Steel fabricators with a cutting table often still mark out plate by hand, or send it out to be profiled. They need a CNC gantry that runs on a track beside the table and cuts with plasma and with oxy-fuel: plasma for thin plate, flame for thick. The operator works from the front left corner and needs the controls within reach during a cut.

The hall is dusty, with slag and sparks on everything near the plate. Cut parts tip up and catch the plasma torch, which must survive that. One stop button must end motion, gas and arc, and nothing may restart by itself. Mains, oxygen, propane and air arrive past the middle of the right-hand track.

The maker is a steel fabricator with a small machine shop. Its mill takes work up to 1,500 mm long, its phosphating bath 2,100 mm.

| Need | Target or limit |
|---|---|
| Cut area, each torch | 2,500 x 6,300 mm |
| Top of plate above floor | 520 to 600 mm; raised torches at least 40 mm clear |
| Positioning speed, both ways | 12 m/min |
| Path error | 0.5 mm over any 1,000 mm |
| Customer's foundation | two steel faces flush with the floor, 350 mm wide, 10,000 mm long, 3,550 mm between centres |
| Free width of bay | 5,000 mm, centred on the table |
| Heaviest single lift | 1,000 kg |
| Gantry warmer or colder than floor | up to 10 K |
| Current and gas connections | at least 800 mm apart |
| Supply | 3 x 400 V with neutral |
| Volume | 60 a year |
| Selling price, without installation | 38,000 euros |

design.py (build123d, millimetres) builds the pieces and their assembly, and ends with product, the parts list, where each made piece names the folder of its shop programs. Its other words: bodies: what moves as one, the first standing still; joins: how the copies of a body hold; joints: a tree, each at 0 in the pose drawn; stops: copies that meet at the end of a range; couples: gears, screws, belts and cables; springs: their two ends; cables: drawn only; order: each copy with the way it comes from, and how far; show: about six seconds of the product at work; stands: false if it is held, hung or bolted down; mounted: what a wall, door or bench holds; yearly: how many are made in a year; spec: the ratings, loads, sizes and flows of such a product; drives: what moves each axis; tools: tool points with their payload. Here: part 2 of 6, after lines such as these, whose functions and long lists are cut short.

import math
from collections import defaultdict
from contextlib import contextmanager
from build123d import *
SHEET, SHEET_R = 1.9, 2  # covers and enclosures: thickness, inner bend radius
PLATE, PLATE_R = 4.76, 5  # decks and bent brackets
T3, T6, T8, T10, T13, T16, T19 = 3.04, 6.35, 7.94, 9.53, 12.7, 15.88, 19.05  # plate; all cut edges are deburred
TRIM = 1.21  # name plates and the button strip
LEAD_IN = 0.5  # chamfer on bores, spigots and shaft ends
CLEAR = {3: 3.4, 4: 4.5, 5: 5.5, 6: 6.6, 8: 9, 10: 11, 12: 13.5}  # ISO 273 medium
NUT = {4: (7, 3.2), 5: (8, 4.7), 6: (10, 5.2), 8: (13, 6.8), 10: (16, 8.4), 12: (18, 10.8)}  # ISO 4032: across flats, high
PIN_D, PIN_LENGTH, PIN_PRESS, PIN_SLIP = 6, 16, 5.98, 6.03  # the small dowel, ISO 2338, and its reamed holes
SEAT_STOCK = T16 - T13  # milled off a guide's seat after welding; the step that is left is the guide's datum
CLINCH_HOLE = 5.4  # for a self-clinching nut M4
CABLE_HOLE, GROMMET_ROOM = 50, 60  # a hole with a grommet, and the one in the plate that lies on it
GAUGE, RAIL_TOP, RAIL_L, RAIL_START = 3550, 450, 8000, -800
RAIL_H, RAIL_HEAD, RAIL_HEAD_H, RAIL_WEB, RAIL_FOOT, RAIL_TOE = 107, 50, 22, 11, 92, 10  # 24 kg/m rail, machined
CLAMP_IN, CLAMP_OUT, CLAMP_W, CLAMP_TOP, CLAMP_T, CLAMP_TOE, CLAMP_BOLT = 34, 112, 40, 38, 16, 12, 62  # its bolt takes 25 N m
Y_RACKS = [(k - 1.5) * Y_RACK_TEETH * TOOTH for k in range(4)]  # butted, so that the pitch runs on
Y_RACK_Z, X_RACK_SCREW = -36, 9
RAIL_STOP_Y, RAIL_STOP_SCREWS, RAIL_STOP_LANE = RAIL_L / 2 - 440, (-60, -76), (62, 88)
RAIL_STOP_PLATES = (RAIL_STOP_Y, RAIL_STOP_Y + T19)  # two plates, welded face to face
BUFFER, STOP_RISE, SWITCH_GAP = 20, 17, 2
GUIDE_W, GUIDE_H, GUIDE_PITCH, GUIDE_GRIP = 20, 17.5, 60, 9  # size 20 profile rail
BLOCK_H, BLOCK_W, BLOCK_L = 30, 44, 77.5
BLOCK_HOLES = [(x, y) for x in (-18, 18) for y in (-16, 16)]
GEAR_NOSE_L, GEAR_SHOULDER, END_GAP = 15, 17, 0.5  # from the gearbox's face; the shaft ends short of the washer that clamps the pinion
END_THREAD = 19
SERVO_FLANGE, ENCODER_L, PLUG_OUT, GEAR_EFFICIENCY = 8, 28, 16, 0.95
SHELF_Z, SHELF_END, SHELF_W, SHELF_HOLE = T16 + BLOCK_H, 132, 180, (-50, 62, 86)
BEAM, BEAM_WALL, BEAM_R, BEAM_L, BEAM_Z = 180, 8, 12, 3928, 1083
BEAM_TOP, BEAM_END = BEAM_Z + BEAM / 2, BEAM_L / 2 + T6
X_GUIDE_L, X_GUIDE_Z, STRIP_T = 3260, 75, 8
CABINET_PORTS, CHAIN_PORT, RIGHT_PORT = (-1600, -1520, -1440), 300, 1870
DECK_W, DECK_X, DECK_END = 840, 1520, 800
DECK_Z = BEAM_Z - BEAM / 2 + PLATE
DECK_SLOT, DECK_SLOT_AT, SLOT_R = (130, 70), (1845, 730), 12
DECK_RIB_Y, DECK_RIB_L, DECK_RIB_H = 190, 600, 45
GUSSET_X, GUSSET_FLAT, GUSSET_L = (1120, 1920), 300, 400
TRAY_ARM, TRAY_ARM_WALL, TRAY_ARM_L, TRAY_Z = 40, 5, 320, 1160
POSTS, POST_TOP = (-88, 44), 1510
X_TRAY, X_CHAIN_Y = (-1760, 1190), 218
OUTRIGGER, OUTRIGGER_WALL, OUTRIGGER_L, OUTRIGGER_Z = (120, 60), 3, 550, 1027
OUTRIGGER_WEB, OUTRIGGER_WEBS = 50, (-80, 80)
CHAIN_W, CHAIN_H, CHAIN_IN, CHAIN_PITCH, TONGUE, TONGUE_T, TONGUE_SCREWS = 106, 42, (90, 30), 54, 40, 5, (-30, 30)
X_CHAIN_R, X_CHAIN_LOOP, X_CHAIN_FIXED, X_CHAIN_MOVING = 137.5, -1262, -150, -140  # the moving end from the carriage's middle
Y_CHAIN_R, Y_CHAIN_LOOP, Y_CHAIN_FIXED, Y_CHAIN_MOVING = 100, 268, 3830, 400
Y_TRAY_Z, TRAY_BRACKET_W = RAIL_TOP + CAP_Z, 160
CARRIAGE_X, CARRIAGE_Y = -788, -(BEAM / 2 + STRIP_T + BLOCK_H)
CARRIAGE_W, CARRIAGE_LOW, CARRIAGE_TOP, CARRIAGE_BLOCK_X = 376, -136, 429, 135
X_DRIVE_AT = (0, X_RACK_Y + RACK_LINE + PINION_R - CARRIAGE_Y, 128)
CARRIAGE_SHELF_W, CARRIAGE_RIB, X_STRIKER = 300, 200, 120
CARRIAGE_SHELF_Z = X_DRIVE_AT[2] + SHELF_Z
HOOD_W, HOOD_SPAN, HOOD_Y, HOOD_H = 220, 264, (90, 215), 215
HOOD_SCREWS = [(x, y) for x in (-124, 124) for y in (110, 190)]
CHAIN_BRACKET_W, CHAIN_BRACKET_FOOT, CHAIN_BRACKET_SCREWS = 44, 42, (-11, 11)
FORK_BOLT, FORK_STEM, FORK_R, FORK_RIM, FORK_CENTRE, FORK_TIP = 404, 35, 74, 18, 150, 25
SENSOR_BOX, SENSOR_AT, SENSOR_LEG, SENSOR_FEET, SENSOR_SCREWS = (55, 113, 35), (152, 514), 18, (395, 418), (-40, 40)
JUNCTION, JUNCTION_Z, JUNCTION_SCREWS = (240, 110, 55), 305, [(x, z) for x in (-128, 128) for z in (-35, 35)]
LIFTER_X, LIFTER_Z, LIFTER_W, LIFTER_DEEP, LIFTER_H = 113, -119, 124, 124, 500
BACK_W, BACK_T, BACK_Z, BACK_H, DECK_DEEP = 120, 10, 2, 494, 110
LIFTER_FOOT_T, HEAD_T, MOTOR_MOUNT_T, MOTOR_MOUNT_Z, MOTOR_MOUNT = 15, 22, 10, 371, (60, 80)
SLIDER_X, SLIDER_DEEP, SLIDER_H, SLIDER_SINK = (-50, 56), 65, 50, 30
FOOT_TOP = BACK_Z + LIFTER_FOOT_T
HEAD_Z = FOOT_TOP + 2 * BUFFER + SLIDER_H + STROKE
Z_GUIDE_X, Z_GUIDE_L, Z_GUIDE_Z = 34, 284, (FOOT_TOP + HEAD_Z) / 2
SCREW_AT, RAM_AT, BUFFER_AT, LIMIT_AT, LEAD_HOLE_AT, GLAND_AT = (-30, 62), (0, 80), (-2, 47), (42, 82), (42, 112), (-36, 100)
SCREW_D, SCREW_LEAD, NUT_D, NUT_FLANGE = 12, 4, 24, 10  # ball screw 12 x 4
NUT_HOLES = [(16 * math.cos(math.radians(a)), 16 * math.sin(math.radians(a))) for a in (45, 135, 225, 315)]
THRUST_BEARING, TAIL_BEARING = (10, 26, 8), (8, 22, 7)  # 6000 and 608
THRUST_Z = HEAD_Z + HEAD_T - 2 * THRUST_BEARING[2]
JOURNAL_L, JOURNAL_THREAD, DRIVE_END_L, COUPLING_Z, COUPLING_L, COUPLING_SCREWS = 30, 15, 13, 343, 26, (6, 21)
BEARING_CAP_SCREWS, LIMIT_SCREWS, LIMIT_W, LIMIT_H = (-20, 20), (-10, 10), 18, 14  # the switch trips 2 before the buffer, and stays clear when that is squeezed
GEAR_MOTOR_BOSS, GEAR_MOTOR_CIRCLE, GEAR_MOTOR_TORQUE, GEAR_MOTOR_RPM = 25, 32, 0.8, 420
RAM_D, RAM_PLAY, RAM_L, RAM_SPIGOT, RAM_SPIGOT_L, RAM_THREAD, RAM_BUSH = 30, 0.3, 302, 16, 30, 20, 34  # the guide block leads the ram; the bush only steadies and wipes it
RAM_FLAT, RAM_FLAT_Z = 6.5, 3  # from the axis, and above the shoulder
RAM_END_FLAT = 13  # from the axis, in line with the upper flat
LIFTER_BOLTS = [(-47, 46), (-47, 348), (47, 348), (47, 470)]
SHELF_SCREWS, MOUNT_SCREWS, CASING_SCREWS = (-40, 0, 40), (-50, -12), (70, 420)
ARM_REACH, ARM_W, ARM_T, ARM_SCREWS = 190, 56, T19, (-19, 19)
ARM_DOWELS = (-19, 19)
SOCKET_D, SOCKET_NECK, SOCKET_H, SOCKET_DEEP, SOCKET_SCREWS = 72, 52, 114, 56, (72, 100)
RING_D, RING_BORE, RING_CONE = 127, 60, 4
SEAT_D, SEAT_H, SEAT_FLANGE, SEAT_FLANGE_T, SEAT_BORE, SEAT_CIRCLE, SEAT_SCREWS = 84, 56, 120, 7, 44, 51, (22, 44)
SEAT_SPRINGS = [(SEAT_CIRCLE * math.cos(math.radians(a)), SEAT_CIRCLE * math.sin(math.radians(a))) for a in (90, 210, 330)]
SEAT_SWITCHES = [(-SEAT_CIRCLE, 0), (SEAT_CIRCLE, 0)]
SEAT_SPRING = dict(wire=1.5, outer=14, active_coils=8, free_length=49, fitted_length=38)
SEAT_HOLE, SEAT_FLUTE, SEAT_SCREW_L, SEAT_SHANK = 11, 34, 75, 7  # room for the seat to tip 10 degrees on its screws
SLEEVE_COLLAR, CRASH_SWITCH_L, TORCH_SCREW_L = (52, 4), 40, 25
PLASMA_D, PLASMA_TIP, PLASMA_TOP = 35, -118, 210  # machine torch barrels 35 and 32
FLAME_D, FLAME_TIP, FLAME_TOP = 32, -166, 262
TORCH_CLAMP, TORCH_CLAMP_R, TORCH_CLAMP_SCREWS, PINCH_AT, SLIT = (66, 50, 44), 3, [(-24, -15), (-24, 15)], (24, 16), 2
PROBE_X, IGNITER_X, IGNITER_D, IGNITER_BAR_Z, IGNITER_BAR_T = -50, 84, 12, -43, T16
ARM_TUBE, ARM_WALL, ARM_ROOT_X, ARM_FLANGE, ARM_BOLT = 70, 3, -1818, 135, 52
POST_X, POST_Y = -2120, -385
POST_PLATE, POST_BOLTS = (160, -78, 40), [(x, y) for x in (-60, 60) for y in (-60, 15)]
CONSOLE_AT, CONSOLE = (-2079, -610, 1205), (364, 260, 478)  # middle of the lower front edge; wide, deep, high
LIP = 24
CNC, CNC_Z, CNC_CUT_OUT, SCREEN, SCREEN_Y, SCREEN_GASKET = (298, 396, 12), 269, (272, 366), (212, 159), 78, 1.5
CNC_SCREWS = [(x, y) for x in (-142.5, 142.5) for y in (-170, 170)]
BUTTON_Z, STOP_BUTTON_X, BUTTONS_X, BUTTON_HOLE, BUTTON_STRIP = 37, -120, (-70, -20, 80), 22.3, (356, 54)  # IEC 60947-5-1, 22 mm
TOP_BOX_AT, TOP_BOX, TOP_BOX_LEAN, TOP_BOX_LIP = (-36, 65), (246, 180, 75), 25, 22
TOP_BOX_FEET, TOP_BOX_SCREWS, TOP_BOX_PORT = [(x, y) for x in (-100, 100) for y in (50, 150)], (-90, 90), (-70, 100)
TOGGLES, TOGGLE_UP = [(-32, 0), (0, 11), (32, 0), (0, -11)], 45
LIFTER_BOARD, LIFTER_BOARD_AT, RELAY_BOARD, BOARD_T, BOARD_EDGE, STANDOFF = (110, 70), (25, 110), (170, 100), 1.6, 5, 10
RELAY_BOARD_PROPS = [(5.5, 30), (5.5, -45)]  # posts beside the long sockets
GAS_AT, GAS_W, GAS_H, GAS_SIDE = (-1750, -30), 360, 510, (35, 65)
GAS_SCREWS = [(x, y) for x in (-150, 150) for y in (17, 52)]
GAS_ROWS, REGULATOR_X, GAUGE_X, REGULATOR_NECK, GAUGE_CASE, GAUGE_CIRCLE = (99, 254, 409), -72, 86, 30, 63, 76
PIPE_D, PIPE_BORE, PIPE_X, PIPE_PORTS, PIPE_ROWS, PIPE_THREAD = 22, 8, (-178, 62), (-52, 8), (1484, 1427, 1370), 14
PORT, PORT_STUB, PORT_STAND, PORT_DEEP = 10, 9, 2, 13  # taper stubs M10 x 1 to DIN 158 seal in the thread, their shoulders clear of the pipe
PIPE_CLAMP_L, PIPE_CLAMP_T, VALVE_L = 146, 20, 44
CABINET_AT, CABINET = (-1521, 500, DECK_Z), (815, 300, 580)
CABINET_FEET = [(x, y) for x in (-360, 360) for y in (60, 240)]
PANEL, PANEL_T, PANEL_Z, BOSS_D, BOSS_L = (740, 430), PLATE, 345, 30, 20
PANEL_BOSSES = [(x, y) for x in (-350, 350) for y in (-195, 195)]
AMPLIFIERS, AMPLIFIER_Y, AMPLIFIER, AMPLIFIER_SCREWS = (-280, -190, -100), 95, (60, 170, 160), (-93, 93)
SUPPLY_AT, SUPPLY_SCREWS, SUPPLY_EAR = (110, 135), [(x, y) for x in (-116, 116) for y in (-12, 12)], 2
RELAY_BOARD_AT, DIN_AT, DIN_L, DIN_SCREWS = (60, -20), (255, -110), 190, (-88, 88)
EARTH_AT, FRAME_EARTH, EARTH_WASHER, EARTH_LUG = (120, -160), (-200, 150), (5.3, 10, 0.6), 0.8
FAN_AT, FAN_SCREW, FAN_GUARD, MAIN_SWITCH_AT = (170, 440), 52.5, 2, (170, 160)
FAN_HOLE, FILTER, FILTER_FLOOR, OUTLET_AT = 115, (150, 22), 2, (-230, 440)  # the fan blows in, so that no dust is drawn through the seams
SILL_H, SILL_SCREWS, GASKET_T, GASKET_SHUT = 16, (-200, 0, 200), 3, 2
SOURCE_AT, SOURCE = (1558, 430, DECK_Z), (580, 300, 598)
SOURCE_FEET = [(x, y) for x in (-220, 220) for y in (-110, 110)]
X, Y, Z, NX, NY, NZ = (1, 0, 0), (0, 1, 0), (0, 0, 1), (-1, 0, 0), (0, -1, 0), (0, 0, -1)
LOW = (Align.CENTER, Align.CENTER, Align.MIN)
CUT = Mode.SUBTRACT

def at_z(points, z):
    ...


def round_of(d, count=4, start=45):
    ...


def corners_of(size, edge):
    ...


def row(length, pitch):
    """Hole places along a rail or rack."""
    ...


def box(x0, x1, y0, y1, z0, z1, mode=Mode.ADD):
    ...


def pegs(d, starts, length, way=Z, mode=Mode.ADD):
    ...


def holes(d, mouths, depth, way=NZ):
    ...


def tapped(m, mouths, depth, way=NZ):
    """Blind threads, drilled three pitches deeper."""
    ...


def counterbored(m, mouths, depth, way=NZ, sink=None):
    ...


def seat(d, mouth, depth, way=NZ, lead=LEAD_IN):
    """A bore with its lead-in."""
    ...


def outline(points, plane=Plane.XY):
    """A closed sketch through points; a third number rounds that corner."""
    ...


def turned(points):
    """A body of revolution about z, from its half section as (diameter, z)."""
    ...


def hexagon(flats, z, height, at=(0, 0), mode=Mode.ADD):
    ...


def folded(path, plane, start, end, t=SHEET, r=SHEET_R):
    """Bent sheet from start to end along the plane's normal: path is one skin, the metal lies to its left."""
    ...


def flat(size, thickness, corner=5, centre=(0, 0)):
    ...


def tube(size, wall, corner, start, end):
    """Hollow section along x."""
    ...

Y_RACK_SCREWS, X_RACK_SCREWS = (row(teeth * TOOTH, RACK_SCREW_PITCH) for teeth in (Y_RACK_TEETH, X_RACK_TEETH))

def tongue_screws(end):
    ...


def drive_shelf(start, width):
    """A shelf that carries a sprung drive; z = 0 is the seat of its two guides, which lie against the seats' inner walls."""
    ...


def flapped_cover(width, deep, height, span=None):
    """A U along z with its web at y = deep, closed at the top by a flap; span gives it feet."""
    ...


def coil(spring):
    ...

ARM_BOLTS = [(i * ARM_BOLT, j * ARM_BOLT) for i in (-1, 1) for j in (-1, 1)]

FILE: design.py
def deck(middle):
    extrude(outline([(middle - DECK_W / 2, BEAM / 2), (middle + DECK_W / 2, BEAM / 2), (middle + DECK_W / 2, DECK_END, 10), (middle - DECK_W / 2, DECK_END, 10)]), PLATE, dir=Z)


def make_cabinet_deck():
    with BuildPart() as part:
        deck(0)
        for d, places in ((CLEAR[8], CABINET_FEET), (5, [FRAME_EARTH])):
            holes(d, [(CABINET_AT[0] + DECK_X + x, CABINET_AT[1] + y, PLATE) for x, y in places], PLATE)
    return part.part


def make_source_deck():
    with BuildPart() as part:
        deck(0)
        holes(CLEAR[8], [(SOURCE_AT[0] - DECK_X + x, SOURCE_AT[1] + y, PLATE) for x, y in SOURCE_FEET], PLATE)
        with BuildSketch():
            with Locations((DECK_SLOT_AT[0] - DECK_X, DECK_SLOT_AT[1])):
                RectangleRounded(*DECK_SLOT, SLOT_R)
        extrude(amount=PLATE, mode=CUT)
    return part.part


def make_deck_gusset():
    with BuildPart() as part:
        high, heel = TRAY_Z - DECK_Z, BEAM_R
        extrude(outline([(heel, 0), (GUSSET_L, 0), (GUSSET_L, 10), (GUSSET_FLAT, high, 10), (0, high), (0, heel)]), T6, dir=Z)
    return part.part


def make_deck_rib():
    """Under a gusset, and on beyond its tip."""
    middle = DECK_RIB_L / 2
    with BuildPart() as part:
        extrude(outline([(0, 0), (0, -8), (middle - 50, -DECK_RIB_H), (middle + 50, -DECK_RIB_H), (DECK_RIB_L, -12), (DECK_RIB_L, 0)]), T6, dir=Z)
    return part.part


def make_tray_arm():
    with BuildPart() as part:
        tube((TRAY_ARM, TRAY_ARM), TRAY_ARM_WALL, 2 * TRAY_ARM_WALL, 0, TRAY_ARM_L)
        holes(5, [(X_CHAIN_Y - BEAM / 2, 0, TRAY_ARM / 2)], TRAY_ARM_WALL)
    return part.part


PIPE_CLAMP_SCREWS = [(a + b) / 2 for a, b in zip(PIPE_ROWS, PIPE_ROWS[1:])]


def make_manifold_post():
    with BuildPart() as part:
        tube((TRAY_ARM, TRAY_ARM), TRAY_ARM_WALL, 2 * TRAY_ARM_WALL, 0, POST_TOP - TRAY_Z)
        holes(5, [(z - TRAY_Z, 0, TRAY_ARM / 2) for z in PIPE_CLAMP_SCREWS], TRAY_ARM_WALL)
    return part.part


def make_outrigger():
    with BuildPart() as part:
        tube(OUTRIGGER, OUTRIGGER_WALL, 2 * OUTRIGGER_WALL, 0, OUTRIGGER_L)
    return part.part


def make_outrigger_web():
    with BuildPart() as part:
        high = BEAM_TOP - OUTRIGGER_Z - OUTRIGGER[1] / 2
        extrude(outline([(0, 0), (OUTRIGGER_WEB, 0), (OUTRIGGER_WEB, high - 45, 20), (OUTRIGGER_WEB / 2, high), (0, high)]), T6, dir=Z)
    return part.part


Y_CHAIN_TOP = Y_TRAY_Z + SHEET + CHAIN_H + 2 * Y_CHAIN_R
X_CHAIN_TOP = TRAY_Z + SHEET + CHAIN_H + 2 * X_CHAIN_R


def make_chain_hanger():
    """Hangs from the outrigger and tows the long chain."""
    back = OUTRIGGER_L - BEAM / 2 + T8
    with BuildPart() as part:
        folded([(Y_CHAIN_MOVING - back, 0), (0, 0), (0, OUTRIGGER_Z + OUTRIGGER[1] / 2 - Y_CHAIN_TOP)], Plane.XZ, -CHAIN_W / 2, CHAIN_W / 2, T8, 12)
        holes(CLEAR[5], at_z(tongue_screws(Y_CHAIN_MOVING - back), T8), T8)
    return part.part


# ================================================================ carriage
CARRIAGE_BLOCKS = [(i * CARRIAGE_BLOCK_X, j * X_GUIDE_Z) for i in (-1, 1) for j in (-1, 1)]
CARRIAGE_SCREWS = [(a + x, b + y) for a, b in CARRIAGE_BLOCKS for x, y in BLOCK_HOLES]
SENSOR_LEG_X = CARRIAGE_W / 2 - SENSOR_LEG / 2
CHAIN_BRACKET_X = X_CHAIN_MOVING + TONGUE / 2
CHAIN_BRACKET_HOLE = 10 - CHAIN_BRACKET_FOOT
CARRIAGE_STEP = X_GUIDE_Z + BLOCK_W / 2


def make_carriage_plate():
    """z = 0 is the faced seat of the four blocks; the step above it rests on the upper two."""
    with BuildPart() as part:
        with BuildSketch(Plane.XY.offset(T13)):
            with Locations((0, (CARRIAGE_TOP + CARRIAGE_LOW) / 2)):
                RectangleRounded(CARRIAGE_W, CARRIAGE_TOP - CARRIAGE_LOW, 5)
        extrude(amount=-T16)
        box(-CARRIAGE_W / 2, CARRIAGE_W / 2, CARRIAGE_LOW, CARRIAGE_STEP, -SEAT_STOCK, 0, CUT)
        counterbored(5, at_z(CARRIAGE_SCREWS, T13), T16)
        holes(8, [(s * LIFTER_X - x, LIFTER_Z + z, T13) for s in (-1, 1) for x, z in LIFTER_BOLTS] + [(0, FORK_BOLT, T13)], T16)
        holes(4, [(SENSOR_LEG_X, z, T13) for z in SENSOR_FEET] + [(x, JUNCTION_Z + z, T13) for x, z in JUNCTION_SCREWS], T16)
    return part.part


def make_carriage_shelf():
    """In the drive's frame: x runs back from the carriage plate."""
    with BuildPart() as part:
        drive_shelf(SEAT_STOCK - X_DRIVE_AT[1], CARRIAGE_SHELF_W)
        holes(4, [(y - X_DRIVE_AT[1], -x, T13) for x, y in HOOD_SCREWS], T16)
        holes(6, [(SHELF_END + CHAIN_BRACKET_HOLE, -CHAIN_BRACKET_X + y, T13) for y in CHAIN_BRACKET_SCREWS], T16)
    return part.part


def make_carriage_rib():
    with BuildPart() as part:
        extrude(outline([(10, 0), (CARRIAGE_RIB, 0), (CARRIAGE_RIB, 15), (15, CARRIAGE_RIB), (0, CARRIAGE_RIB), (0, 10)]), T6, dir=Z)
    return part.part


HOOD_PORT = (36, 100, 80)  # for the servo's two plugs: wide, high, its middle under the top


def make_drive_hood():
    """Stands on two feet over the cross drive, open towards the carriage plate."""
    length, w, bend = HOOD_Y[1] - HOOD_Y[0], HOOD_W / 2, SHEET + SHEET_R
    with BuildPart() as part:
        flapped_cover(HOOD_W, length, HOOD_H)
        box(-w, w, 0, length, 0, bend, CUT)
        foot = [(w - SHEET, 2 * bend), (w - SHEET, 0), (HOOD_SPAN / 2, 0)]
        folded(foot, Plane.XZ, 2 * bend - length, 0)
        folded([(-x, z) for x, z in foot[::-1]], Plane.XZ, 2 * bend - length, 0)
        holes(CLEAR[4], [(x, y - HOOD_Y[0], SHEET) for x, y in HOOD_SCREWS], SHEET)
        with BuildSketch(Plane.XZ.offset(-length)):
            with Locations((0, HOOD_H - HOOD_PORT[2])):
                SlotOverall(HOOD_PORT[1], HOOD_PORT[0], rotation=90)
        extrude(amount=SHEET, mode=CUT)
    return part.part


def make_chain_bracket():
    """Rises from the shelf's rear edge and reaches over the cross chain."""
    high = X_CHAIN_TOP - BEAM_Z - CARRIAGE_SHELF_Z - T13
    reach = X_CHAIN_Y - CARRIAGE_Y - X_DRIVE_AT[1] - SHELF_END
    with BuildPart() as part:
        folded([(-CHAIN_BRACKET_FOOT, 0), (0, 0), (0, high), (reach + CHAIN_W / 2, high)], Plane.XZ, -CHAIN_BRACKET_W / 2, CHAIN_BRACKET_W / 2, PLATE, PLATE_R)
        holes(CLEAR[6], [(CHAIN_BRACKET_HOLE, y, PLATE) for y in CHAIN_BRACKET_SCREWS], PLATE)
        holes(CLEAR[5], [(reach + x, 0, high + PLATE) for x in TONGUE_SCREWS], PLATE)
    return part.part


def make_hose_fork():
    with BuildPart() as part:
        with BuildSketch():
            with Locations((0, FORK_CENTRE)):
                Circle(FORK_R)
                Rectangle(2 * FORK_R, FORK_R, align=(Align.CENTER, Align.MIN), mode=CUT)
            with Locations((0, -FORK_STEM / 2)):
                Rectangle(FORK_STEM, FORK_CENTRE, align=(Align.CENTER, Align.MIN))
            with Locations((0, FORK_CENTRE)):
                Circle(FORK_R - FORK_RIM, mode=CUT)
            for s in (-1, 1):
                with Locations((s * (FORK_R - FORK_RIM / 2), FORK_CENTRE)):
                    Rectangle(FORK_RIM, FORK_TIP - FORK_RIM / 2, align=(Align.CENTER, Align.MIN))
                    with Locations((0, FORK_TIP - FORK_RIM / 2)):
                        Circle(FORK_RIM / 2)
                        Circle(3, mode=CUT)  # for the tie that keeps the hoses in
        extrude(amount=PLATE)
        holes(CLEAR[8], [(0, 0, PLATE)], PLATE)
    return part.part


def make_sensor_bracket():
    (x, z), (width, height, _), edge = SENSOR_AT, SENSOR_BOX, CARRIAGE_W / 2
    with BuildPart() as part:
        extrude(outline([(edge - SENSOR_LEG, SENSOR_FEET[0] - 10), (edge, SENSOR_FEET[0] - 10), (edge, z + height / 2 + 4, 4), (x - width / 2, z + height / 2 + 4, 4),
                         (x - width / 2, z - height / 2, 4), (edge - SENSOR_LEG, z - height / 2, 4)]), T6, dir=Z)
        holes(CLEAR[4], [(SENSOR_LEG_X, y, T6) for y in SENSOR_FEET] + [(x, z + y, T6) for y in SENSOR_SCREWS], T6)
    return part.part


# ================================================================ lifters
BACK_SCREWS = {"foot": [(x, BACK_Z + LIFTER_FOOT_T / 2) for x in SHELF_SCREWS], "head": [(x, HEAD_Z + HEAD_T / 2) for x in SHELF_SCREWS],
               "mount": [(x, MOTOR_MOUNT_Z + MOTOR_MOUNT_T / 2) for x in MOUNT_SCREWS]}
Z_GUIDE_SCREWS = [Z_GUIDE_Z + z for z in row(Z_GUIDE_L, GUIDE_PITCH)]
LIMIT_HOLES = [(LIMIT_AT[0], LIMIT_AT[1] + y) for y in LIMIT_SCREWS]
SLIDER_Y = BACK_T + BLOCK_H


def make_lifter_back():
    with BuildPart() as part:
        box(-BACK_W / 2, BACK_W / 2, 0, BACK_T, BACK_Z, BACK_Z + BACK_H)
        counterbored(5, [(x, 0, z) for screws in BACK_SCREWS.values() for x, z in screws], BACK_T, Y)
        holes(5, [(Z_GUIDE_X, 0, z) for z in Z_GUIDE_SCREWS], BACK_T, Y)
        holes(CLEAR[8], [(x, 0, z) for x, z in LIFTER_BOLTS], BACK_T, Y)
        for s in (-1, 1):
            tapped(4, [(s * BACK_W / 2, BACK_T / 2, z) for z in CASING_SCREWS], 8, (-s, 0, 0))
    return part.part


def lifter_shelf(thickness):
    box(-BACK_W / 2, BACK_W / 2, BACK_T, BACK_T + DECK_DEEP, 0, thickness)
    tapped(5, [(x, BACK_T, thickness / 2) for x in SHELF_SCREWS], 13, Y)


def make_lifter_foot():
    top = LIFTER_FOOT_T
    with BuildPart() as part:
        lifter_shelf(top)
        seat(RAM_BUSH, (*RAM_AT, top), top)
        holes(TAIL_BEARING[1] - 4, [(*SCREW_AT, top)], top)
        seat(TAIL_BEARING[1], (*SCREW_AT, top), TAIL_BEARING[2])
        holes(6, [(*BUFFER_AT, top)], top)
        tapped(3, at_z(LIMIT_HOLES, top), 9)
    return part.part


def make_lifter_head():
    """Holds the ball screw's fixed bearings."""
    with BuildPart() as part:
        lifter_shelf(HEAD_T)
        holes(THRUST_BEARING[1] - 4, [(*SCREW_AT, HEAD_T)], HEAD_T)
        seat(THRUST_BEARING[1], (*SCREW_AT, HEAD_T), 2 * THRUST_BEARING[2])
        tapped(4, [(SCREW_AT[0] + x, SCREW_AT[1], HEAD_T) for x in BEARING_CAP_SCREWS], 11)
        tapped(6, [(*BUFFER_AT, 0)], 12, Z)
        tapped(3, at_z(LIMIT_HOLES, 0), 9, Z)
        holes(10, [(*LEAD_HOLE_AT, HEAD_T)], HEAD_T)
        holes(14, [(*RAM_AT, HEAD_T)], HEAD_T)  # the way to the ram's screw
    return part.part


def make_bearing_cap():
    with BuildPart() as part:
        with BuildSketch():
            SlotCenterToCenter(2 * BEARING_CAP_SCREWS[1] - 16, THRUST_BEARING[1] + 6)
            Circle(THRUST_BEARING[1] / 2 - 2, mode=CUT)
        extrude(amount=T3)
        holes(CLEAR[4], [(x, 0, T3) for x in BEARING_CAP_SCREWS], T3)
    return part.part


def make_motor_mount():
    (x, y), top = SCREW_AT, MOTOR_MOUNT_T
    with BuildPart() as part:
        box(x - MOTOR_MOUNT[0] / 2, x + MOTOR_MOUNT[0] / 2, BACK_T, BACK_T + MOTOR_MOUNT[1], 0, top)
        seat(GEAR_MOTOR_BOSS, (x, y, top), top)
        holes(CLEAR[4], [(x + a, y + b, top) for a, b in round_of(GEAR_MOTOR_CIRCLE)], top)
        tapped(5, [(a, BACK_T, top / 2) for a in MOUNT_SCREWS], 13, Y)
    return part.part


def make_slider():
    """Ties guide block, ball nut and ram together."""
    h = SLIDER_H / 2
    with BuildPart() as part:
        box(*SLIDER_X, SLIDER_Y, SLIDER_Y + SLIDER_DEEP, -h, h)
        seat(NUT_D, (*SCREW_AT, h), SLIDER_H)
        tapped(4, [(SCREW_AT[0] + x, SCREW_AT[1] + y, h) for x, y in NUT_HOLES], 12)
        holes(CLEAR[8], [(*RAM_AT, h)], SLIDER_H)
        seat(RAM_SPIGOT, (*RAM_AT, -h), RAM_SPIGOT_L + 1, Z)
        holes(6, [(RAM_AT[0], SLIDER_Y + SLIDER_DEEP, RAM_SPIGOT_L / 2 - h)], SLIDER_Y + SLIDER_DEEP - RAM_AT[1], NY)
        counterbored(5, [(Z_GUIDE_X + x, SLIDER_Y + SLIDER_DEEP, z) for z, x in BLOCK_HOLES], SLIDER_DEEP, NY, SLIDER_SINK)
    return part.part


def make_ram():
    d, spigot, top = RAM_D - RAM_PLAY, RAM_SPIGOT - 0.03, RAM_L + RAM_SPIGOT_L
    with BuildPart() as part:
        turned([(0, 0), (d - 2, 0), (d, 1), (d, RAM_L), (spigot, RAM_L), (spigot, top - 1), (spigot - 2, top), (0, top)])
        tapped(8, [(0, 0, top)], RAM_THREAD)
        box(-spigot / 2, spigot / 2, RAM_FLAT, spigot, RAM_L + RAM_FLAT_Z, top, CUT)  # for the set screw that keeps the torch arm from swinging
        box(-d / 2, d / 2, RAM_END_FLAT, d, 0, SOCKET_DEEP, CUT)  # the socket's set screws clock the torch head on it
        tapped(8, [(0, 0, 0)], RAM_THREAD, Z)  # the head hangs on a screw
    return part.part


def make_lifter_casing():
    with BuildPart() as part:
        flapped_cover(LIFTER_W, LIFTER_DEEP, LIFTER_H)
        holes(CLEAR[4], [(-LIFTER_W / 2, BACK_T / 2, z) for z in CASING_SCREWS], LIFTER_W, X)
        holes(12.3, [(*GLAND_AT, LIFTER_H)], SHEET)
    return part.part


def make_ram_socket():
    top, floor, bore = SOCKET_H, SOCKET_H - SOCKET_DEEP, RAM_D - RAM_PLAY + 0.05
    with BuildPart() as part:
        turned([(12, 0), (ARM_W - 1, 0), (ARM_W, 0.5), (ARM_W, SOCKET_NECK), (SOCKET_D - 8, SOCKET_NECK), (SOCKET_D, SOCKET_NECK + 4), (SOCKET_D, top - 4), (SOCKET_D - 8, top),
                (bore + 2, top), (bore, top - 1), (bore, floor), (12, floor)])
        holes(8, [(0, SOCKET_D / 2, z) for z in SOCKET_SCREWS], SOCKET_D / 2, NY)
        tapped(6, [(x, 0, 0) for x in ARM_SCREWS], 14, Z)
        holes(PIN_SLIP, [(0, y, 0) for y in ARM_DOWELS], PIN_LENGTH / 2 + 3, Z)
    return part.part


# ================================================================ torch holders
def arm_bar():
    """From the torch's axis back to the ram."""
    with Locations((0, ARM_REACH / 2)):
        Rectangle(ARM_W, ARM_REACH)
    with Locations((0, ARM_REACH)):
        Circle(ARM_W / 2)


def arm_root():
    """Two screws and two dowels for the socket, and the screw into the ram's end."""
    holes(CLEAR[6], [(x, ARM_REACH, ARM_T) for x in ARM_SCREWS], ARM_T)
    holes(PIN_PRESS, [(0, ARM_REACH + y, ARM_T) for y in ARM_DOWELS], ARM_T)
    holes(CLEAR[8], [(0, ARM_REACH, ARM_T)], ARM_T)


def make_plasma_arm():
    with BuildPart() as part:
        with BuildSketch() as plan:
            arm_bar()
            Circle(RING_D / 2)
            fillet([v for v in plan.vertices() if 0 < v.Y < RING_D / 2], 12)
        extrude(amount=ARM_T)
        seat(RING_BORE, (0, 0, ARM_T), ARM_T, lead=RING_CONE)
        holes(5, at_z(SEAT_SPRINGS, ARM_T), ARM_T)
        holes(CLEAR[5], at_z(SEAT_SPRINGS, ARM_T), SEAT_SHANK)  # for the screws' plain shanks
        arm_root()
    return part.part


def make_torch_seat():
    """Springs hold its cone in the arm's ring; a blow on the torch tips it, and the switches see the gap."""
    cone, c = RING_BORE + 2 * RING_CONE - 0.1, LEAD_IN
    with BuildPart() as part:
        turned([(SEAT_BORE, -RING_CONE), (cone - 2 * RING_CONE, -RING_CONE), (cone, 0), (SEAT_FLANGE, 0), (SEAT_FLANGE, SEAT_FLANGE_T - c), (SEAT_FLANGE - 2 * c, SEAT_FLANGE_T), (SEAT_D, SEAT_FLANGE_T),
                (SEAT_D, SEAT_H - 2), (SEAT_D - 4, SEAT_H), (SEAT_BORE + 2 * c, SEAT_H), (SEAT_BORE, SEAT_H - c)])
        holes(SEAT_FLUTE, at_z(SEAT_SPRINGS, SEAT_FLANGE_T), SEAT_H, Z)
        holes(SEAT_HOLE, at_z(SEAT_SPRINGS, SEAT_FLANGE_T), SEAT_FLANGE_T)
        holes(8, at_z(SEAT_SWITCHES, SEAT_FLANGE_T), SEAT_FLANGE_T)
        holes(6, [(0, -SEAT_D / 2, z) for z in SEAT_SCREWS], SEAT_D / 2, Y)
    return part.part


def make_insulating_sleeve():
    (collar, high), d, c = SLEEVE_COLLAR, SEAT_BORE - 0.1, LEAD_IN
    with BuildPart() as part:
        turned([(PLASMA_D, 0), (d - 2 * c, 0), (d, c), (d, SEAT_H), (collar, SEAT_H), (collar, SEAT_H + high), (PLASMA_D + 2 * c, SEAT_H + high), (PLASMA_D, SEAT_H + high - c)])
        holes(CLEAR[6], [(0, -d / 2, z) for z in SEAT_SCREWS], d / 2, Y)
    return part.part


def make_seat_spring():
    with BuildPart() as part:
        coil(SEAT_SPRING)
    return part.part


def make_flame_arm():
    width, deep, _ = TORCH_CLAMP
    with BuildPart() as part:
        extrude(outline([(PROBE_X - 13, -deep / 2, 6), (width / 2, -deep / 2, 3), (width / 2, deep / 2, 10), (ARM_W / 2, deep / 2 + 20, 20), (ARM_W / 2, ARM_REACH), (-ARM_W / 2, ARM_REACH),
                         (-ARM_W / 2, deep / 2, 12), (PROBE_X - 13, deep / 2, 6)]), ARM_T, dir=Z)
        pegs(ARM_W, [(0, ARM_REACH, 0)], ARM_T)
        holes(FLAME_D + 2, [(0, 0, ARM_T)], ARM_T)
        holes(12, [(PROBE_X, 0, ARM_T)], ARM_T)
        holes(CLEAR[6], at_z(TORCH_CLAMP_SCREWS, ARM_T), ARM_T)
        arm_root()
    return part.part


def make_torch_clamp():
    """Slit on the knob's side, so that the knob draws it shut on the barrel."""
    (width, deep, high), (x, z) = TORCH_CLAMP, PINCH_AT
    with BuildPart() as part:
        flat((width, deep), high, TORCH_CLAMP_R)
        seat(FLAME_D, (0, 0, high), high)
        box(0, width, -SLIT / 2, SLIT / 2, 0, high, CUT)
        holes(CLEAR[8], [(x, -deep / 2, z)], deep / 2, Y)
        holes(8, [(x, deep / 2, z)], deep / 2, NY)
        tapped(6, at_z(TORCH_CLAMP_SCREWS, 0), 14, Z)
    return part.part


IGNITER_BAR = (24, 13)  # radii round the torch and round the igniter


def make_igniter_bar():
    big, small = IGNITER_BAR
    with BuildPart() as part:
        with BuildSketch() as plan:
            Circle(big)
            with Locations((IGNITER_X / 2, 0)):
                Rectangle(IGNITER_X, 2 * small)
            with Locations((IGNITER_X, 0)):
                Circle(small)
            fillet([v for v in plan.vertices() if 0 < v.X < big and abs(v.Y) > 1], 12)
        extrude(amount=IGNITER_BAR_T)
        seat(FLAME_D, (0, 0, IGNITER_BAR_T), IGNITER_BAR_T)
        holes(IGNITER_D, [(IGNITER_X, 0, IGNITER_BAR_T)], IGNITER_BAR_T)
        holes(5, [(-big, 0, IGNITER_BAR_T / 2)], big, X)
        holes(5, [(IGNITER_X + small, 0, IGNITER_BAR_T / 2)], small, NX)
    return part.part


# ================================================================ console
ARM_OUT, ARM_ACROSS, ARM_UP = -POST_Y - BEAM / 2 - T10, ARM_ROOT_X - POST_X, CONSOLE_AT[2] - T10 - BEAM_Z  # centre lines
POST_IN_CONSOLE = (POST_X - CONSOLE_AT[0], POST_Y - CONSOLE_AT[1])


def make_arm_flange():
    with BuildPart() as part:
        flat((ARM_FLANGE, ARM_FLANGE), T10)
        holes(CLEAR[8], at_z(ARM_BOLTS, T10), T10)
        holes(GROMMET_ROOM, [(0, 0, T10)], T10)
    return part.part


def mitred(length, start=None, end=None):
    """Square tube along x; start and end are the normals of its mitres."""
    tube((ARM_TUBE, ARM_TUBE), ARM_WALL, 2 * ARM_WALL, -ARM_TUBE if start else 0, length + (ARM_TUBE if end else 0))
    for x, normal in ((0, start), (length, end)):
        if normal:
            split(bisect_by=Plane((x, 0, 0), z_dir=normal), keep=Keep.BOTTOM)


def make_arm_root():
    with BuildPart() as part:
        mitred(ARM_OUT, end=(1, -1, 0))
    return part.part


def make_arm_reach():
    with BuildPart() as part:
        mitred(ARM_ACROSS, (-1, -1, 0), (1, 0, 1))
    return part.part


def make_arm_post():
    with BuildPart() as part:
        mitred(ARM_UP, start=(-1, 0, 1))
    return part.part


def make_post_plate():
    width, front, back = POST_PLATE
    with BuildPart() as part:
        flat((width, back - front), T10, 10, (0, (front + back) / 2))
        holes(CLEAR[8], at_z(POST_BOLTS, T10), T10)
        holes(GROMMET_ROOM, [(0, 0, T10)], T10)
    return part.part


def back_screws(size):
    return [(s * (size[0] / 2 - LIP + 8), z) for s in (-1, 1) for z in (30, size[2] / 2, size[2] - 30)]


def enclosure(size):
    """Front and sides, with lips for the back."""
    w, deep, high = size[0] / 2, size[1], size[2]
    folded([(LIP - w, deep), (-w, deep), (-w, 0), (w, 0), (w, deep), (w - LIP, deep)], Plane.XY, 0, high)
    holes(CLINCH_HOLE, [(x, deep, z) for x, z in back_screws(size)], SHEET, NY)


def enclosure_end(size, thickness):
    flat((size[0] - 2 * SHEET, size[1] - 2 * SHEET), thickness, SHEET_R + 0.5, (0, size[1] / 2))


def enclosure_back(size):
    flat((size[0] - 2 * (SHEET + SHEET_R), size[2]), SHEET, 3, (0, size[2] / 2))
    holes(CLEAR[4], at_z(back_screws(size), SHEET), SHEET)

def make_console_shell():
    with BuildPart() as part:
        enclosure(CONSOLE)
        box(-CNC_CUT_OUT[0] / 2, CNC_CUT_OUT[0] / 2, 0, SHEET, CNC_Z - CNC_CUT_OUT[1] / 2, CNC_Z + CNC_CUT_OUT[1] / 2, CUT)
        holes(CLEAR[4], [(x, 0, CNC_Z + z) for x, z in CNC_SCREWS], SHEET, Y)
        holes(BUTTON_HOLE, [(x, 0, BUTTON_Z) for x in (STOP_BUTTON_X, *BUTTONS_X)], SHEET, Y)
    return part.part


def make_console_floor():
    x0, y0 = POST_IN_CONSOLE
    with BuildPart() as part:
        enclosure_end(CONSOLE, T8)
        holes(8, [(x0 + x, y0 + y, T8) for x, y in POST_BOLTS], T8)
        holes(CABLE_HOLE, [(x0, y0, T8)], T8)
    return part.part


def make_console_roof():
    x0, y0 = TOP_BOX_AT
    with BuildPart() as part:
        enclosure_end(CONSOLE, SHEET)
        holes(CLINCH_HOLE, [(x0 + x, y0 + y, SHEET) for x, y in TOP_BOX_FEET], SHEET)
        holes(GROMMET_ROOM, [(x0 + TOP_BOX_PORT[0], y0 + TOP_BOX_PORT[1], SHEET)], SHEET)
    return part.part


def make_console_back():
    with BuildPart() as part:
        enclosure_back(CONSOLE)
    return part.part


def make_button_strip():
    with BuildPart() as part:
        flat(BUTTON_STRIP, TRIM, 2)
        holes(BUTTON_HOLE, [(x, 0, TRIM) for x in (STOP_BUTTON_X, *BUTTONS_X)], TRIM)
    return part.part


TOP_BOX_FACE = Vector(0, TOP_BOX_LEAN, TOP_BOX[2] - SHEET).normalized()  # up the sloping face
TOP_BOX_OUT = (0, -TOP_BOX_FACE.Z, TOP_BOX_FACE.Y)
TOGGLE_PLACES = [tuple(Vector(x, 0, 0) + TOP_BOX_FACE * (TOGGLE_UP + up)) for x, up in TOGGLES]
HOOD_HOLES = [(x, y) for x in TOP_BOX_SCREWS for y in (TOP_BOX_LEAN + TOP_BOX_LIP - 7, TOP_BOX[1] - TOP_BOX_LIP + 7)]
LIFTER_BOARD_HOLES, RELAY_BOARD_HOLES = corners_of(LIFTER_BOARD, BOARD_EDGE), corners_of(RELAY_BOARD, BOARD_EDGE) + RELAY_BOARD_PROPS
LIFTER_BOARD_POSTS = [(LIFTER_BOARD_AT[0] + x, LIFTER_BOARD_AT[1] + y) for x, y in LIFTER_BOARD_HOLES]


def make_switch_box():
    """Face, floor and back of the lifter control on the console."""
    w, deep, high = TOP_BOX[0] / 2 - SHEET - SHEET_R, TOP_BOX[1], TOP_BOX[2] - SHEET
    with BuildPart() as part:
        folded([(TOP_BOX_LEAN + TOP_BOX_LIP, high), (TOP_BOX_LEAN, high), (0, 0), (deep, 0), (deep, high), (deep - TOP_BOX_LIP, high)], Plane.YZ, -w, w)
        holes(6.2, TOGGLE_PLACES, SHEET, tuple(-Vector(TOP_BOX_OUT)))
        holes(CLINCH_HOLE, at_z(HOOD_HOLES, high), SHEET)
        holes(CLEAR[4], at_z(TOP_BOX_FEET, SHEET), SHEET)
        holes(4.2, at_z(LIFTER_BOARD_POSTS, SHEET), SHEET)
        holes(CABLE_HOLE, [(*TOP_BOX_PORT, SHEET)], SHEET)
    return part.part


def make_switch_box_hood():
    w, deep, high = TOP_BOX[0] / 2, TOP_BOX[1], TOP_BOX[2]
    with BuildPart() as part:
        folded([(w, 0), (w, high), (-w, high), (-w, 0)], Plane.XZ, -deep, 0)
        edge = TOP_BOX_LEAN - 2
        extrude(outline([(0, 0), (edge, high - SHEET - SHEET_R), (edge, high), (0, high)], Plane.YZ), w, both=True, mode=CUT)
        holes(CLEAR[4], at_z(HOOD_HOLES, high), SHEET)
    return part.part


def board(size, posts):
    flat(size, BOARD_T, 0)
    holes(3.2, at_z(posts, BOARD_T), BOARD_T)


def make_lifter_board():
    with BuildPart() as part:
        board(LIFTER_BOARD, LIFTER_BOARD_HOLES)
    return part.part


def make_relay_board():
    with BuildPart() as part:
        board(RELAY_BOARD, RELAY_BOARD_HOLES)
    return part.part


# ================================================================ gas panel, manifold, cabinet
def make_gas_panel():
    w = GAS_W / 2
    top, foot = GAS_SIDE
    with BuildPart() as part:
        folded([(-w, foot), (-w, 0), (w, 0), (w, foot)], Plane.XY, 0, GAS_H)
        extrude(outline([(foot, 0), (foot, GAS_H), (top, GAS_H)], Plane.YZ), w, both=True, mode=CUT)
        holes(REGULATOR_NECK + 0.5, [(REGULATOR_X, 0, z) for z in GAS_ROWS], SHEET, Y)
        holes(GAUGE_CASE + 1, [(GAUGE_X, 0, z) for z in GAS_ROWS], SHEET, Y)
        holes(CLEAR[4], [(GAUGE_X + a, 0, z + b) for z in GAS_ROWS for a, b in round_of(GAUGE_CIRCLE, 3, 90)], SHEET, Y)
    return part.part


def make_gas_panel_foot():
    with BuildPart() as part:
        flat((GAS_W - 2 * SHEET, GAS_SIDE[1] - SHEET), T8, SHEET_R + 0.5, (0, (GAS_SIDE[1] + SHEET) / 2))
        holes(CLEAR[6], at_z(GAS_SCREWS, T8), T8)
    return part.part


def make_manifold_pipe():
    """Ends tapped M14 x 1.5, ports M10 x 1."""
    with BuildPart() as part:
        pegs(PIPE_D, [(PIPE_X[0], 0, 0)], PIPE_X[1] - PIPE_X[0], X)
        holes(PIPE_BORE, [(PIPE_X[0], 0, 0)], PIPE_X[1] - PIPE_X[0], X)
        for x, way in zip(PIPE_X, (X, NX)):
            holes(12.5, [(x, 0, 0)], 18, way)
            holes(PIPE_THREAD, [(x, 0, 0)], 14, way)
        holes(PORT - 1, [(x, 0, PIPE_D / 2) for x in PIPE_PORTS], PORT_DEEP + 2)
        holes(PORT, [(x, 0, PIPE_D / 2) for x in PIPE_PORTS], PORT_DEEP)
    return part.part


def make_pipe_clamp():
    """A comb that holds the three pipes against a post."""
    with BuildPart() as part:
        box(-PIPE_CLAMP_L / 2, PIPE_CLAMP_L / 2, 2, 2 + PIPE_CLAMP_T, 0, T19)
        holes(PIPE_D, [(z - PIPE_ROWS[1], 0, T19) for z in PIPE_ROWS], T19)
        holes(CLEAR[5], [(z - PIPE_ROWS[1], 2, T19 / 2) for z in PIPE_CLAMP_SCREWS], PIPE_CLAMP_T, Y)
    return part.part


FAN_CORNERS = corners_of((2 * FAN_SCREW, 2 * FAN_SCREW), 0)
FAN_HOLES = [(FAN_AT[0] + y, FAN_AT[1] + z) for y, z in FAN_CORNERS]
SILL_HOLES = [(x, z) for x in SILL_SCREWS for z in (SILL_H / 2, CABINET[2] - SILL_H / 2)]


def make_cabinet_shell():
    w = CABINET[0] / 2
    with BuildPart() as part:
        enclosure(CABINET)
        holes(CABLE_HOLE, [(x - CABINET_AT[0], 0, BEAM_Z - DECK_Z) for x in CABINET_PORTS], SHEET, Y)
        holes(CLEAR[4], [(-w, y, z) for y, z in FAN_HOLES], SHEET, X)
        holes(BUTTON_HOLE, [(-w, *MAIN_SWITCH_AT)], SHEET, X)
        holes(FAN_HOLE, [(-w, *FAN_AT)], SHEET, X)
    return part.part


def make_cabinet_sill():
    """Welded along floor and roof between the shell's lips, so that the back's gasket has a face all round."""
    with BuildPart() as part:
        flat((CABINET[0] - 2 * LIP, SILL_H), SHEET, 0)
        holes(CLINCH_HOLE, [(x, 0, SHEET) for x in SILL_SCREWS], SHEET)
    return part.part


def make_cabinet_floor():
    with BuildPart() as part:
        enclosure_end(CABINET, SHEET)
        holes(CLEAR[8], at_z(CABINET_FEET, SHEET), SHEET)
        holes(CLEAR[5], [(*FRAME_EARTH, SHEET)], SHEET)
    return part.part


def make_cabinet_roof():
    with BuildPart() as part:
        enclosure_end(CABINET, SHEET)
    return part.part


def make_cabinet_back():
    with BuildPart() as part:
        enclosure_back(CABINET)
        holes(FAN_HOLE, [(*OUTLET_AT, SHEET)], SHEET)
        holes(CLEAR[4], at_z(SILL_HOLES + [(OUTLET_AT[0] + x, OUTLET_AT[1] + z) for x, z in FAN_CORNERS], SHEET), SHEET)
    return part.part


def make_panel_boss():
    with BuildPart() as part:
        Cylinder(BOSS_D / 2, BOSS_L, align=LOW)
        holes(6, [(0, 0, BOSS_L)], BOSS_L)
    return part.part


AMPLIFIER_HOLES = [(x, AMPLIFIER_Y + y) for x in AMPLIFIERS for y in AMPLIFIER_SCREWS]
SUPPLY_HOLES = [(SUPPLY_AT[0] + x, SUPPLY_AT[1] + y) for x, y in SUPPLY_SCREWS]
RELAY_BOARD_POSTS = [(RELAY_BOARD_AT[0] + x, RELAY_BOARD_AT[1] + y) for x, y in RELAY_BOARD_HOLES]
DIN_HOLES = [(DIN_AT[0] + x, DIN_AT[1]) for x in DIN_SCREWS]


def make_mounting_panel():
    with BuildPart() as part:
        flat(PANEL, PANEL_T)
        for d, places in ((CLEAR[6], PANEL_BOSSES), (4, AMPLIFIER_HOLES + DIN_HOLES + SUPPLY_HOLES), (4.2, RELAY_BOARD_POSTS), (5, [EARTH_AT])):
            holes(d, at_z(places, PANEL_T), PANEL_T)
    return part.part


# ================================================================ standard fasteners
def shank(m, length):
    c = min(0.6, 0.12 * m)
    return [(0, -length), (m - 2 * c, -length), (m, c - length), (m, 0)]


KEY = {3: 2.5, 4: 3, 5: 4, 6: 5, 8: 6, 10: 8}


def make_cap_screw(m, length):
    head = {3: 5.5, 4: 7, 5: 8.5, 6: 10, 8: 13}[m]
    with BuildPart() as part:
        turned(shank(m, length) + [(head, 0), (head, 0.9 * m), (head - 0.2 * m, m), (0, m)])
        hexagon(KEY[m], 0.45 * m, m, mode=CUT)
    return part.part


def make_button_screw(m, length):
    head, high = {3: (5.7, 1.65), 4: (7.6, 2.2), 5: (9.5, 2.75), 6: (10.5, 3.3), 8: (14, 4.4)}[m]
    with BuildPart() as part:
        turned(shank(m, length) + [(head, 0), (head, 0.15 * high), (0.9 * head, 0.4 * high), (0.45 * head, high), (0, high)])
        hexagon(0.6 * m, 0.4 * high, m, mode=CUT)
    return part.part


def make_bolt(m, length):
    with BuildPart() as part:
        turned(shank(m, length) + [(0, 0)])
        hexagon(NUT[m][0], 0, {5: 3.5, 6: 4, 8: 5.3, 10: 6.4, 12: 7.5}[m])
    return part.part


def make_set_screw(m, length):
    with BuildPart() as part:
        turned(shank(m, length) + [(0, 0)])
        hexagon(m / 2, -0.45 * m, m, mode=CUT)
    return part.part


def make_stud(m, length):
    with BuildPart() as part:
        turned(shank(m, length) + [(0, 0)])
    return part.part


def make_nut(m, height=None):
    with BuildPart() as part:
        hexagon(NUT[m][0], 0, height or NUT[m][1])
        holes(m, [(0, 0, 0)], 2 * m, Z)
    return part.part


def make_lock_nut(m):
    """With a nylon ring in its crown."""
    flats, high = NUT[m]
    with BuildPart() as part:
        hexagon(flats, 0, high)
        turned([(0, high), (0.94 * flats, high), (0.8 * flats, high + 0.3 * m), (0, high + 0.3 * m)])
        holes(m, [(0, 0, 0)], 2 * m, Z)
    return part.part


def make_clinch_nut():
    with BuildPart() as part:
        turned([(4, -0.9), (CLINCH_HOLE, -0.9), (CLINCH_HOLE, 0), (7.9, 0), (7.9, 2), (4, 2)])
    return part.part


def make_ring(bore, outside, height):
    with BuildPart() as part:
        turned([(bore, 0), (outside, 0), (outside, height), (bore, height)])
    return part.part


def make_dowel(d, length):
    with BuildPart() as part:
        turned([(0, 0), (0.8 * d, 0), (d, 0.1 * d), (d, length - 0.1 * d), (0.8 * d, length), (0, length)])
    return part.part


def make_inner_ring(bore, outside, width):
    return make_ring(bore, bore + 0.32 * (outside - bore), width)


def make_outer_ring(bore, outside, width):
    """With the balls and both seals"""
    seal, rim = bore + 0.32 * (outside - bore) + 0.1, outside - 0.3 * (outside - bore)
    with BuildPart() as part:
        turned([(seal, 0.3), (rim, 0.3), (rim, 0), (outside, 0), (outside, width), (rim, width), (rim, width - 0.3), (seal, width - 0.3)])
    return part.part


def make_roller_ring(bore, outside, width, outer):
    """A track roller's inner ring with its ribs, or its thick outer ring with the two rows of rollers"""
    with BuildPart() as part:
        rib = bore + 5
        turned([(rib + 0.1, 0.5), (outside - 1.2, 0.5), (outside, 1.1), (outside, width - 1.1), (outside - 1.2, width - 0.5), (rib + 0.1, width - 0.5)] if outer
               else [(bore, 0), (rib, 0), (rib, width), (bore, width)])
    return part.part


def grommet(hole, wall, bore):
    turned([(bore, 2), (hole + 4, 2), (hole + 4, 0), (hole, 0), (hole, -wall), (hole + 3, -wall), (hole - 2, -wall - 3), (bore, -wall - 3)])


def make_grommet(wall, hole=CABLE_HOLE, bore=CABLE_HOLE - 6):
    with BuildPart() as part:
        grommet(hole, wall, bore)
    return part.part


def make_cable_entry():
    """Its membrane is pierced for each cable, and seals and grips it; the piercings are left out"""
    with BuildPart() as part:
        grommet(CABLE_HOLE, SHEET, CABLE_HOLE - 6)
        pegs(CABLE_HOLE - 4, [(0, 0, 0)], 2)
    return part.part


def make_cabinet_gasket():
    """Drawn as thick as it is sold: the back squeezes it by a third."""
    wide, high = CABINET[0] - 2 * (LIP - SILL_H), CABINET[2]
    with BuildPart() as part:
        flat((wide, high), GASKET_T, 3, (0, high / 2))
        box(SILL_H - wide / 2, wide / 2 - SILL_H, SILL_H, high - SILL_H, 0, GASKET_T, CUT)
        holes(CLEAR[4], at_z(back_screws(CABINET) + SILL_HOLES, GASKET_T), GASKET_T)
    return part.part


def make_edge_trim(size, wall):
    """Lines an opening in a plate whose top is z = 0."""
    with BuildPart() as part:
        for grow, z0, z1, mode in ((2, 0, 2, Mode.ADD), (0, -wall, 0, Mode.ADD), (1.5, -wall - 2, -wall, Mode.ADD), (-2.5, -wall - 2, 2, CUT)):
            with BuildSketch(Plane.XY.offset(z0)):
                RectangleRounded(size[0] + 2 * grow, size[1] + 2 * grow, SLOT_R + grow)
            extrude(amount=z1 - z0, mode=mode)
    return part.part


def make_buffer():
    with BuildPart() as part:
        turned(shank(6, 10) + [(BUFFER, 0), (BUFFER, BUFFER - 1), (BUFFER - 2, BUFFER), (0, BUFFER)])
    return part.part


# ================================================================ bought mechanics
RAIL_HOLES = [(rack + y, Y_RACK_Z) for rack in Y_RACKS for y in Y_RACK_SCREWS] + [(s * (y + T19 / 2), z) for s in (-1, 1) for y in RAIL_STOP_PLATES for z in RAIL_STOP_SCREWS]


def make_rail():
    head, web, foot = RAIL_HEAD / 2, RAIL_WEB / 2, RAIL_FOOT / 2
    half = [(head, 0, 2), (head, -RAIL_HEAD_H), (web, -RAIL_HEAD_H - 3), (web, 17 - RAIL_H, 5), (CLAMP_IN - 2, RAIL_TOE - RAIL_H), (foot, RAIL_TOE - RAIL_H), (foot, -RAIL_H)]
    with BuildPart() as part:
        extrude(outline(half + [(-p[0], *p[1:]) for p in half[::-1]], Plane.XZ), RAIL_L / 2, both=True)
        holes(CLEAR[8], [(-web, y, z) for y, z in RAIL_HOLES], RAIL_WEB, X)
    return part.part


def guide_section(length, play, mode):
    w, waist, h = GUIDE_W / 2 + play, 7.3 + play, GUIDE_H
    half = [(w, -play), (w, 0.45 * h), (waist, 0.58 * h), (waist, 0.68 * h), (w, 0.8 * h), (w, 0.95 * h + play), (w - 0.05 * h, h + play)]
    extrude(outline(half + [(-y, z) for y, z in half[::-1]], Plane.YZ), length / 2, both=True, mode=mode)


def make_guide_rail(length):
    with BuildPart() as part:
        guide_section(length, 0, Mode.ADD)
        mouths = [(x, 0, GUIDE_H) for x in row(length, GUIDE_PITCH)]
        holes(6, mouths, GUIDE_H)
        holes(9.5, mouths, GUIDE_H - GUIDE_GRIP)
    return part.part


def make_guide_block():
    with BuildPart() as part:
        box(-25.25, 25.25, -BLOCK_W / 2, BLOCK_W / 2, 4.6, BLOCK_H)
        box(-BLOCK_L / 2, BLOCK_L / 2, 0.7 - BLOCK_W / 2, BLOCK_W / 2 - 0.7, 4.6, BLOCK_H - 1.3)  # end caps and wipers
        guide_section(BLOCK_L, 0.1, CUT)
        holes(5, at_z(BLOCK_HOLES, BLOCK_H), 7)
    return part.part


def gear_room(drive):
    """Diameter, floor and roof of the room for the planet stages, and the gearbox's height."""
    return drive["frame"] - 22, 24, drive["gear_l"] - 2, drive["gear_l"] + drive["adapter"]


def make_gearbox(drive):
    """Housing with ring gear, bearings and seals; the output face is z = 0, and the front bearing lies in the nose below it."""
    d, floor, roof, top = gear_room(drive)
    frame, nose, pilot, sleeve = drive["frame"], drive["nose"], drive["pilot"] - 0.03, drive["motor_shaft"] + 14.1
    with BuildPart() as part:
        turned([(0, -GEAR_NOSE_L), (nose - 2, -GEAR_NOSE_L), (nose, 1 - GEAR_NOSE_L), (nose, -3), (pilot, -3), (pilot, 0), (frame, 0), (frame, drive["gear_l"]), (0, drive["gear_l"])])
        with BuildSketch(Plane.XY.offset(drive["gear_l"])):
            RectangleRounded(frame, frame, 5)
        extrude(amount=drive["adapter"])
        holes(drive["shaft"] + 6.1, [(0, 0, -GEAR_NOSE_L)], floor + GEAR_NOSE_L, Z)
        holes(d, [(0, 0, floor)], roof - floor, Z)
        holes(sleeve, [(0, 0, roof)], top - roof, Z)
        holes(drive["motor_pilot"], [(0, 0, top)], 3.5)
        holes(drive["screw"], at_z(round_of(drive["circle"]), 0), 12, Z)
        holes(drive["motor_screw"], at_z(round_of(drive["motor_circle"]), top), 12)
    return part.part


def key_shape(drive, mode):
    """DIN 6885 A, on the +x side of the output shaft."""
    width, length, rise = drive["key"]
    with BuildSketch(Plane.YZ.offset(drive["shaft"] / 2 + rise - width)) as sketch:
        with Locations((0, 2 - drive["reach"] + length / 2)):
            SlotOverall(length, width - 0.02 if mode == CUT else width, rotation=90)  # the shaft's keyway is P9
    extrude(sketch.sketch, width if mode == CUT else width - 0.2, mode=mode)


def make_gearbox_output(drive):
    """Shaft and planet carrier."""
    d, floor, roof, _ = gear_room(drive)
    shaft, end = drive["shaft"], -drive["reach"]
    with BuildPart() as part:
        turned([(0, end), (shaft - 2, end), (shaft, end + 1), (shaft, -GEAR_SHOULDER), (shaft + 6, -GEAR_SHOULDER), (shaft + 6, floor + 0.1), (d - 1, floor + 0.1),
                (d - 1, (floor + roof) / 2), (0, (floor + roof) / 2)])
        key_shape(drive, CUT)
        holes(drive["end_screw"], [(0, 0, end)], END_THREAD, Z)
    return part.part


def make_key(drive):
    with BuildPart() as part:
        key_shape(drive, Mode.ADD)
    return part.part


def make_gearbox_input(drive):
    """First stage, and the keyed sleeve for the motor's shaft."""
    d, floor, roof, top = gear_room(drive)
    shaft, low = drive["motor_shaft"], (floor + roof) / 2 + 0.1
    with BuildPart() as part:
        turned([(0, low), (d - 1, low), (d - 1, roof - 0.1), (shaft + 14, roof - 0.1), (shaft + 14, top - 4), (0, top - 4)])
        holes(shaft, [(0, 0, top)], drive["motor_reach"] + 1)
        box(0, shaft / 2 + 2.5, -2.5, 2.5, top - drive["motor_reach"] - 1, top, CUT)
    return part.part


def servo_section(frame):
    """Square with its corners cut away for the flange screws."""
    h, c = frame / 2, frame * 0.29
    return [(h, -c), (h, c), (c, c + 2), (c - 2, h), (2 - c, h), (-c, c + 2), (-h, c), (-h, -c), (-c, -c - 2), (2 - c, -h), (c - 2, -h), (c, -c - 2)]


def make_servo(drive):
    """Flange, stator and power socket; the flange's face is z = 0."""
    frame, length = drive["frame"], drive["motor_l"]
    with BuildPart() as part:
        flat((frame, frame), SERVO_FLANGE)
        extrude(outline(servo_section(frame), Plane.XY.offset(SERVO_FLANGE)), length - SERVO_FLANGE, dir=Z)
        pegs(drive["motor_pilot"] - 0.03, [(0, 0, 0)], 3, NZ)
        pegs(18, [(frame / 2, 0, length - 18)], PLUG_OUT, X)
        holes(drive["motor_shaft"] + 0.1, [(0, 0, -3)], length + 3, Z)
        holes(0.56 * frame, [(0, 0, 14)], length - 28, Z)
        holes(CLEAR[drive["motor_screw"]], at_z(round_of(drive["motor_circle"]), 0), SERVO_FLANGE, Z)
    return part.part


def make_servo_rotor(drive):
    """Shaft with key, magnets and the encoder's disc."""
    shaft, end, drum, length = drive["motor_shaft"], -drive["motor_reach"], 0.56 * drive["frame"] - 1, drive["motor_l"]
    with BuildPart() as part:
        turned([(0, end), (shaft - 1, end), (shaft, end + 0.5), (shaft, 14.1), (drum, 14.1), (drum, length - 14.1), (shaft, length - 14.1), (shaft, length + 8), (30, length + 8), (30, length + 10), (0, length + 10)])
        box(0, shaft / 2 + 2.3, -2.5, 2.5, end + 2, -6)
    return part.part


def make_encoder(drive):
    frame, length = drive["frame"], drive["motor_l"]
    with BuildPart() as part:
        extrude(outline(servo_section(frame), Plane.XY.offset(length)), ENCODER_L, dir=Z)
        pegs(14, [(frame / 2, 0, length + ENCODER_L / 2)], PLUG_OUT, X)
        holes(36, [(0, 0, length)], ENCODER_L - 8, Z)
    return part.part


SCREW_L = THRUST_Z - FOOT_TOP


def make_ball_screw():
    """From the shoulder under its fixed bearings."""
    tail, journal, end = TAIL_BEARING[0], THRUST_BEARING[0], JOURNAL_L + DRIVE_END_L
    with BuildPart() as part:
        turned([(0, -SCREW_L - 9), (tail - 1, -SCREW_L - 9), (tail, -SCREW_L - 8.5), (tail, -SCREW_L), (SCREW_D, -SCREW_L), (SCREW_D, 0), (journal, 0), (journal, JOURNAL_L), (8, JOURNAL_L),
                (8, end - 0.5), (7, end), (0, end)])
        box(-4, 4, 3, 4, JOURNAL_L + 2, end, CUT)
    return part.part


def make_ball_nut():
    with BuildPart() as part:
        turned([(0, -30), (NUT_D - 1.6, -30), (NUT_D - 0.03, -29.2), (NUT_D - 0.03, 0), (40, 0), (40, NUT_FLANGE), (0, NUT_FLANGE)])
        box(-15, 15, -20, 20, -30, NUT_FLANGE, Mode.INTERSECT)
        holes(SCREW_D + 0.2, [(0, 0, NUT_FLANGE)], 40)
        holes(CLEAR[4], at_z(NUT_HOLES, NUT_FLANGE), NUT_FLANGE)
    return part.part
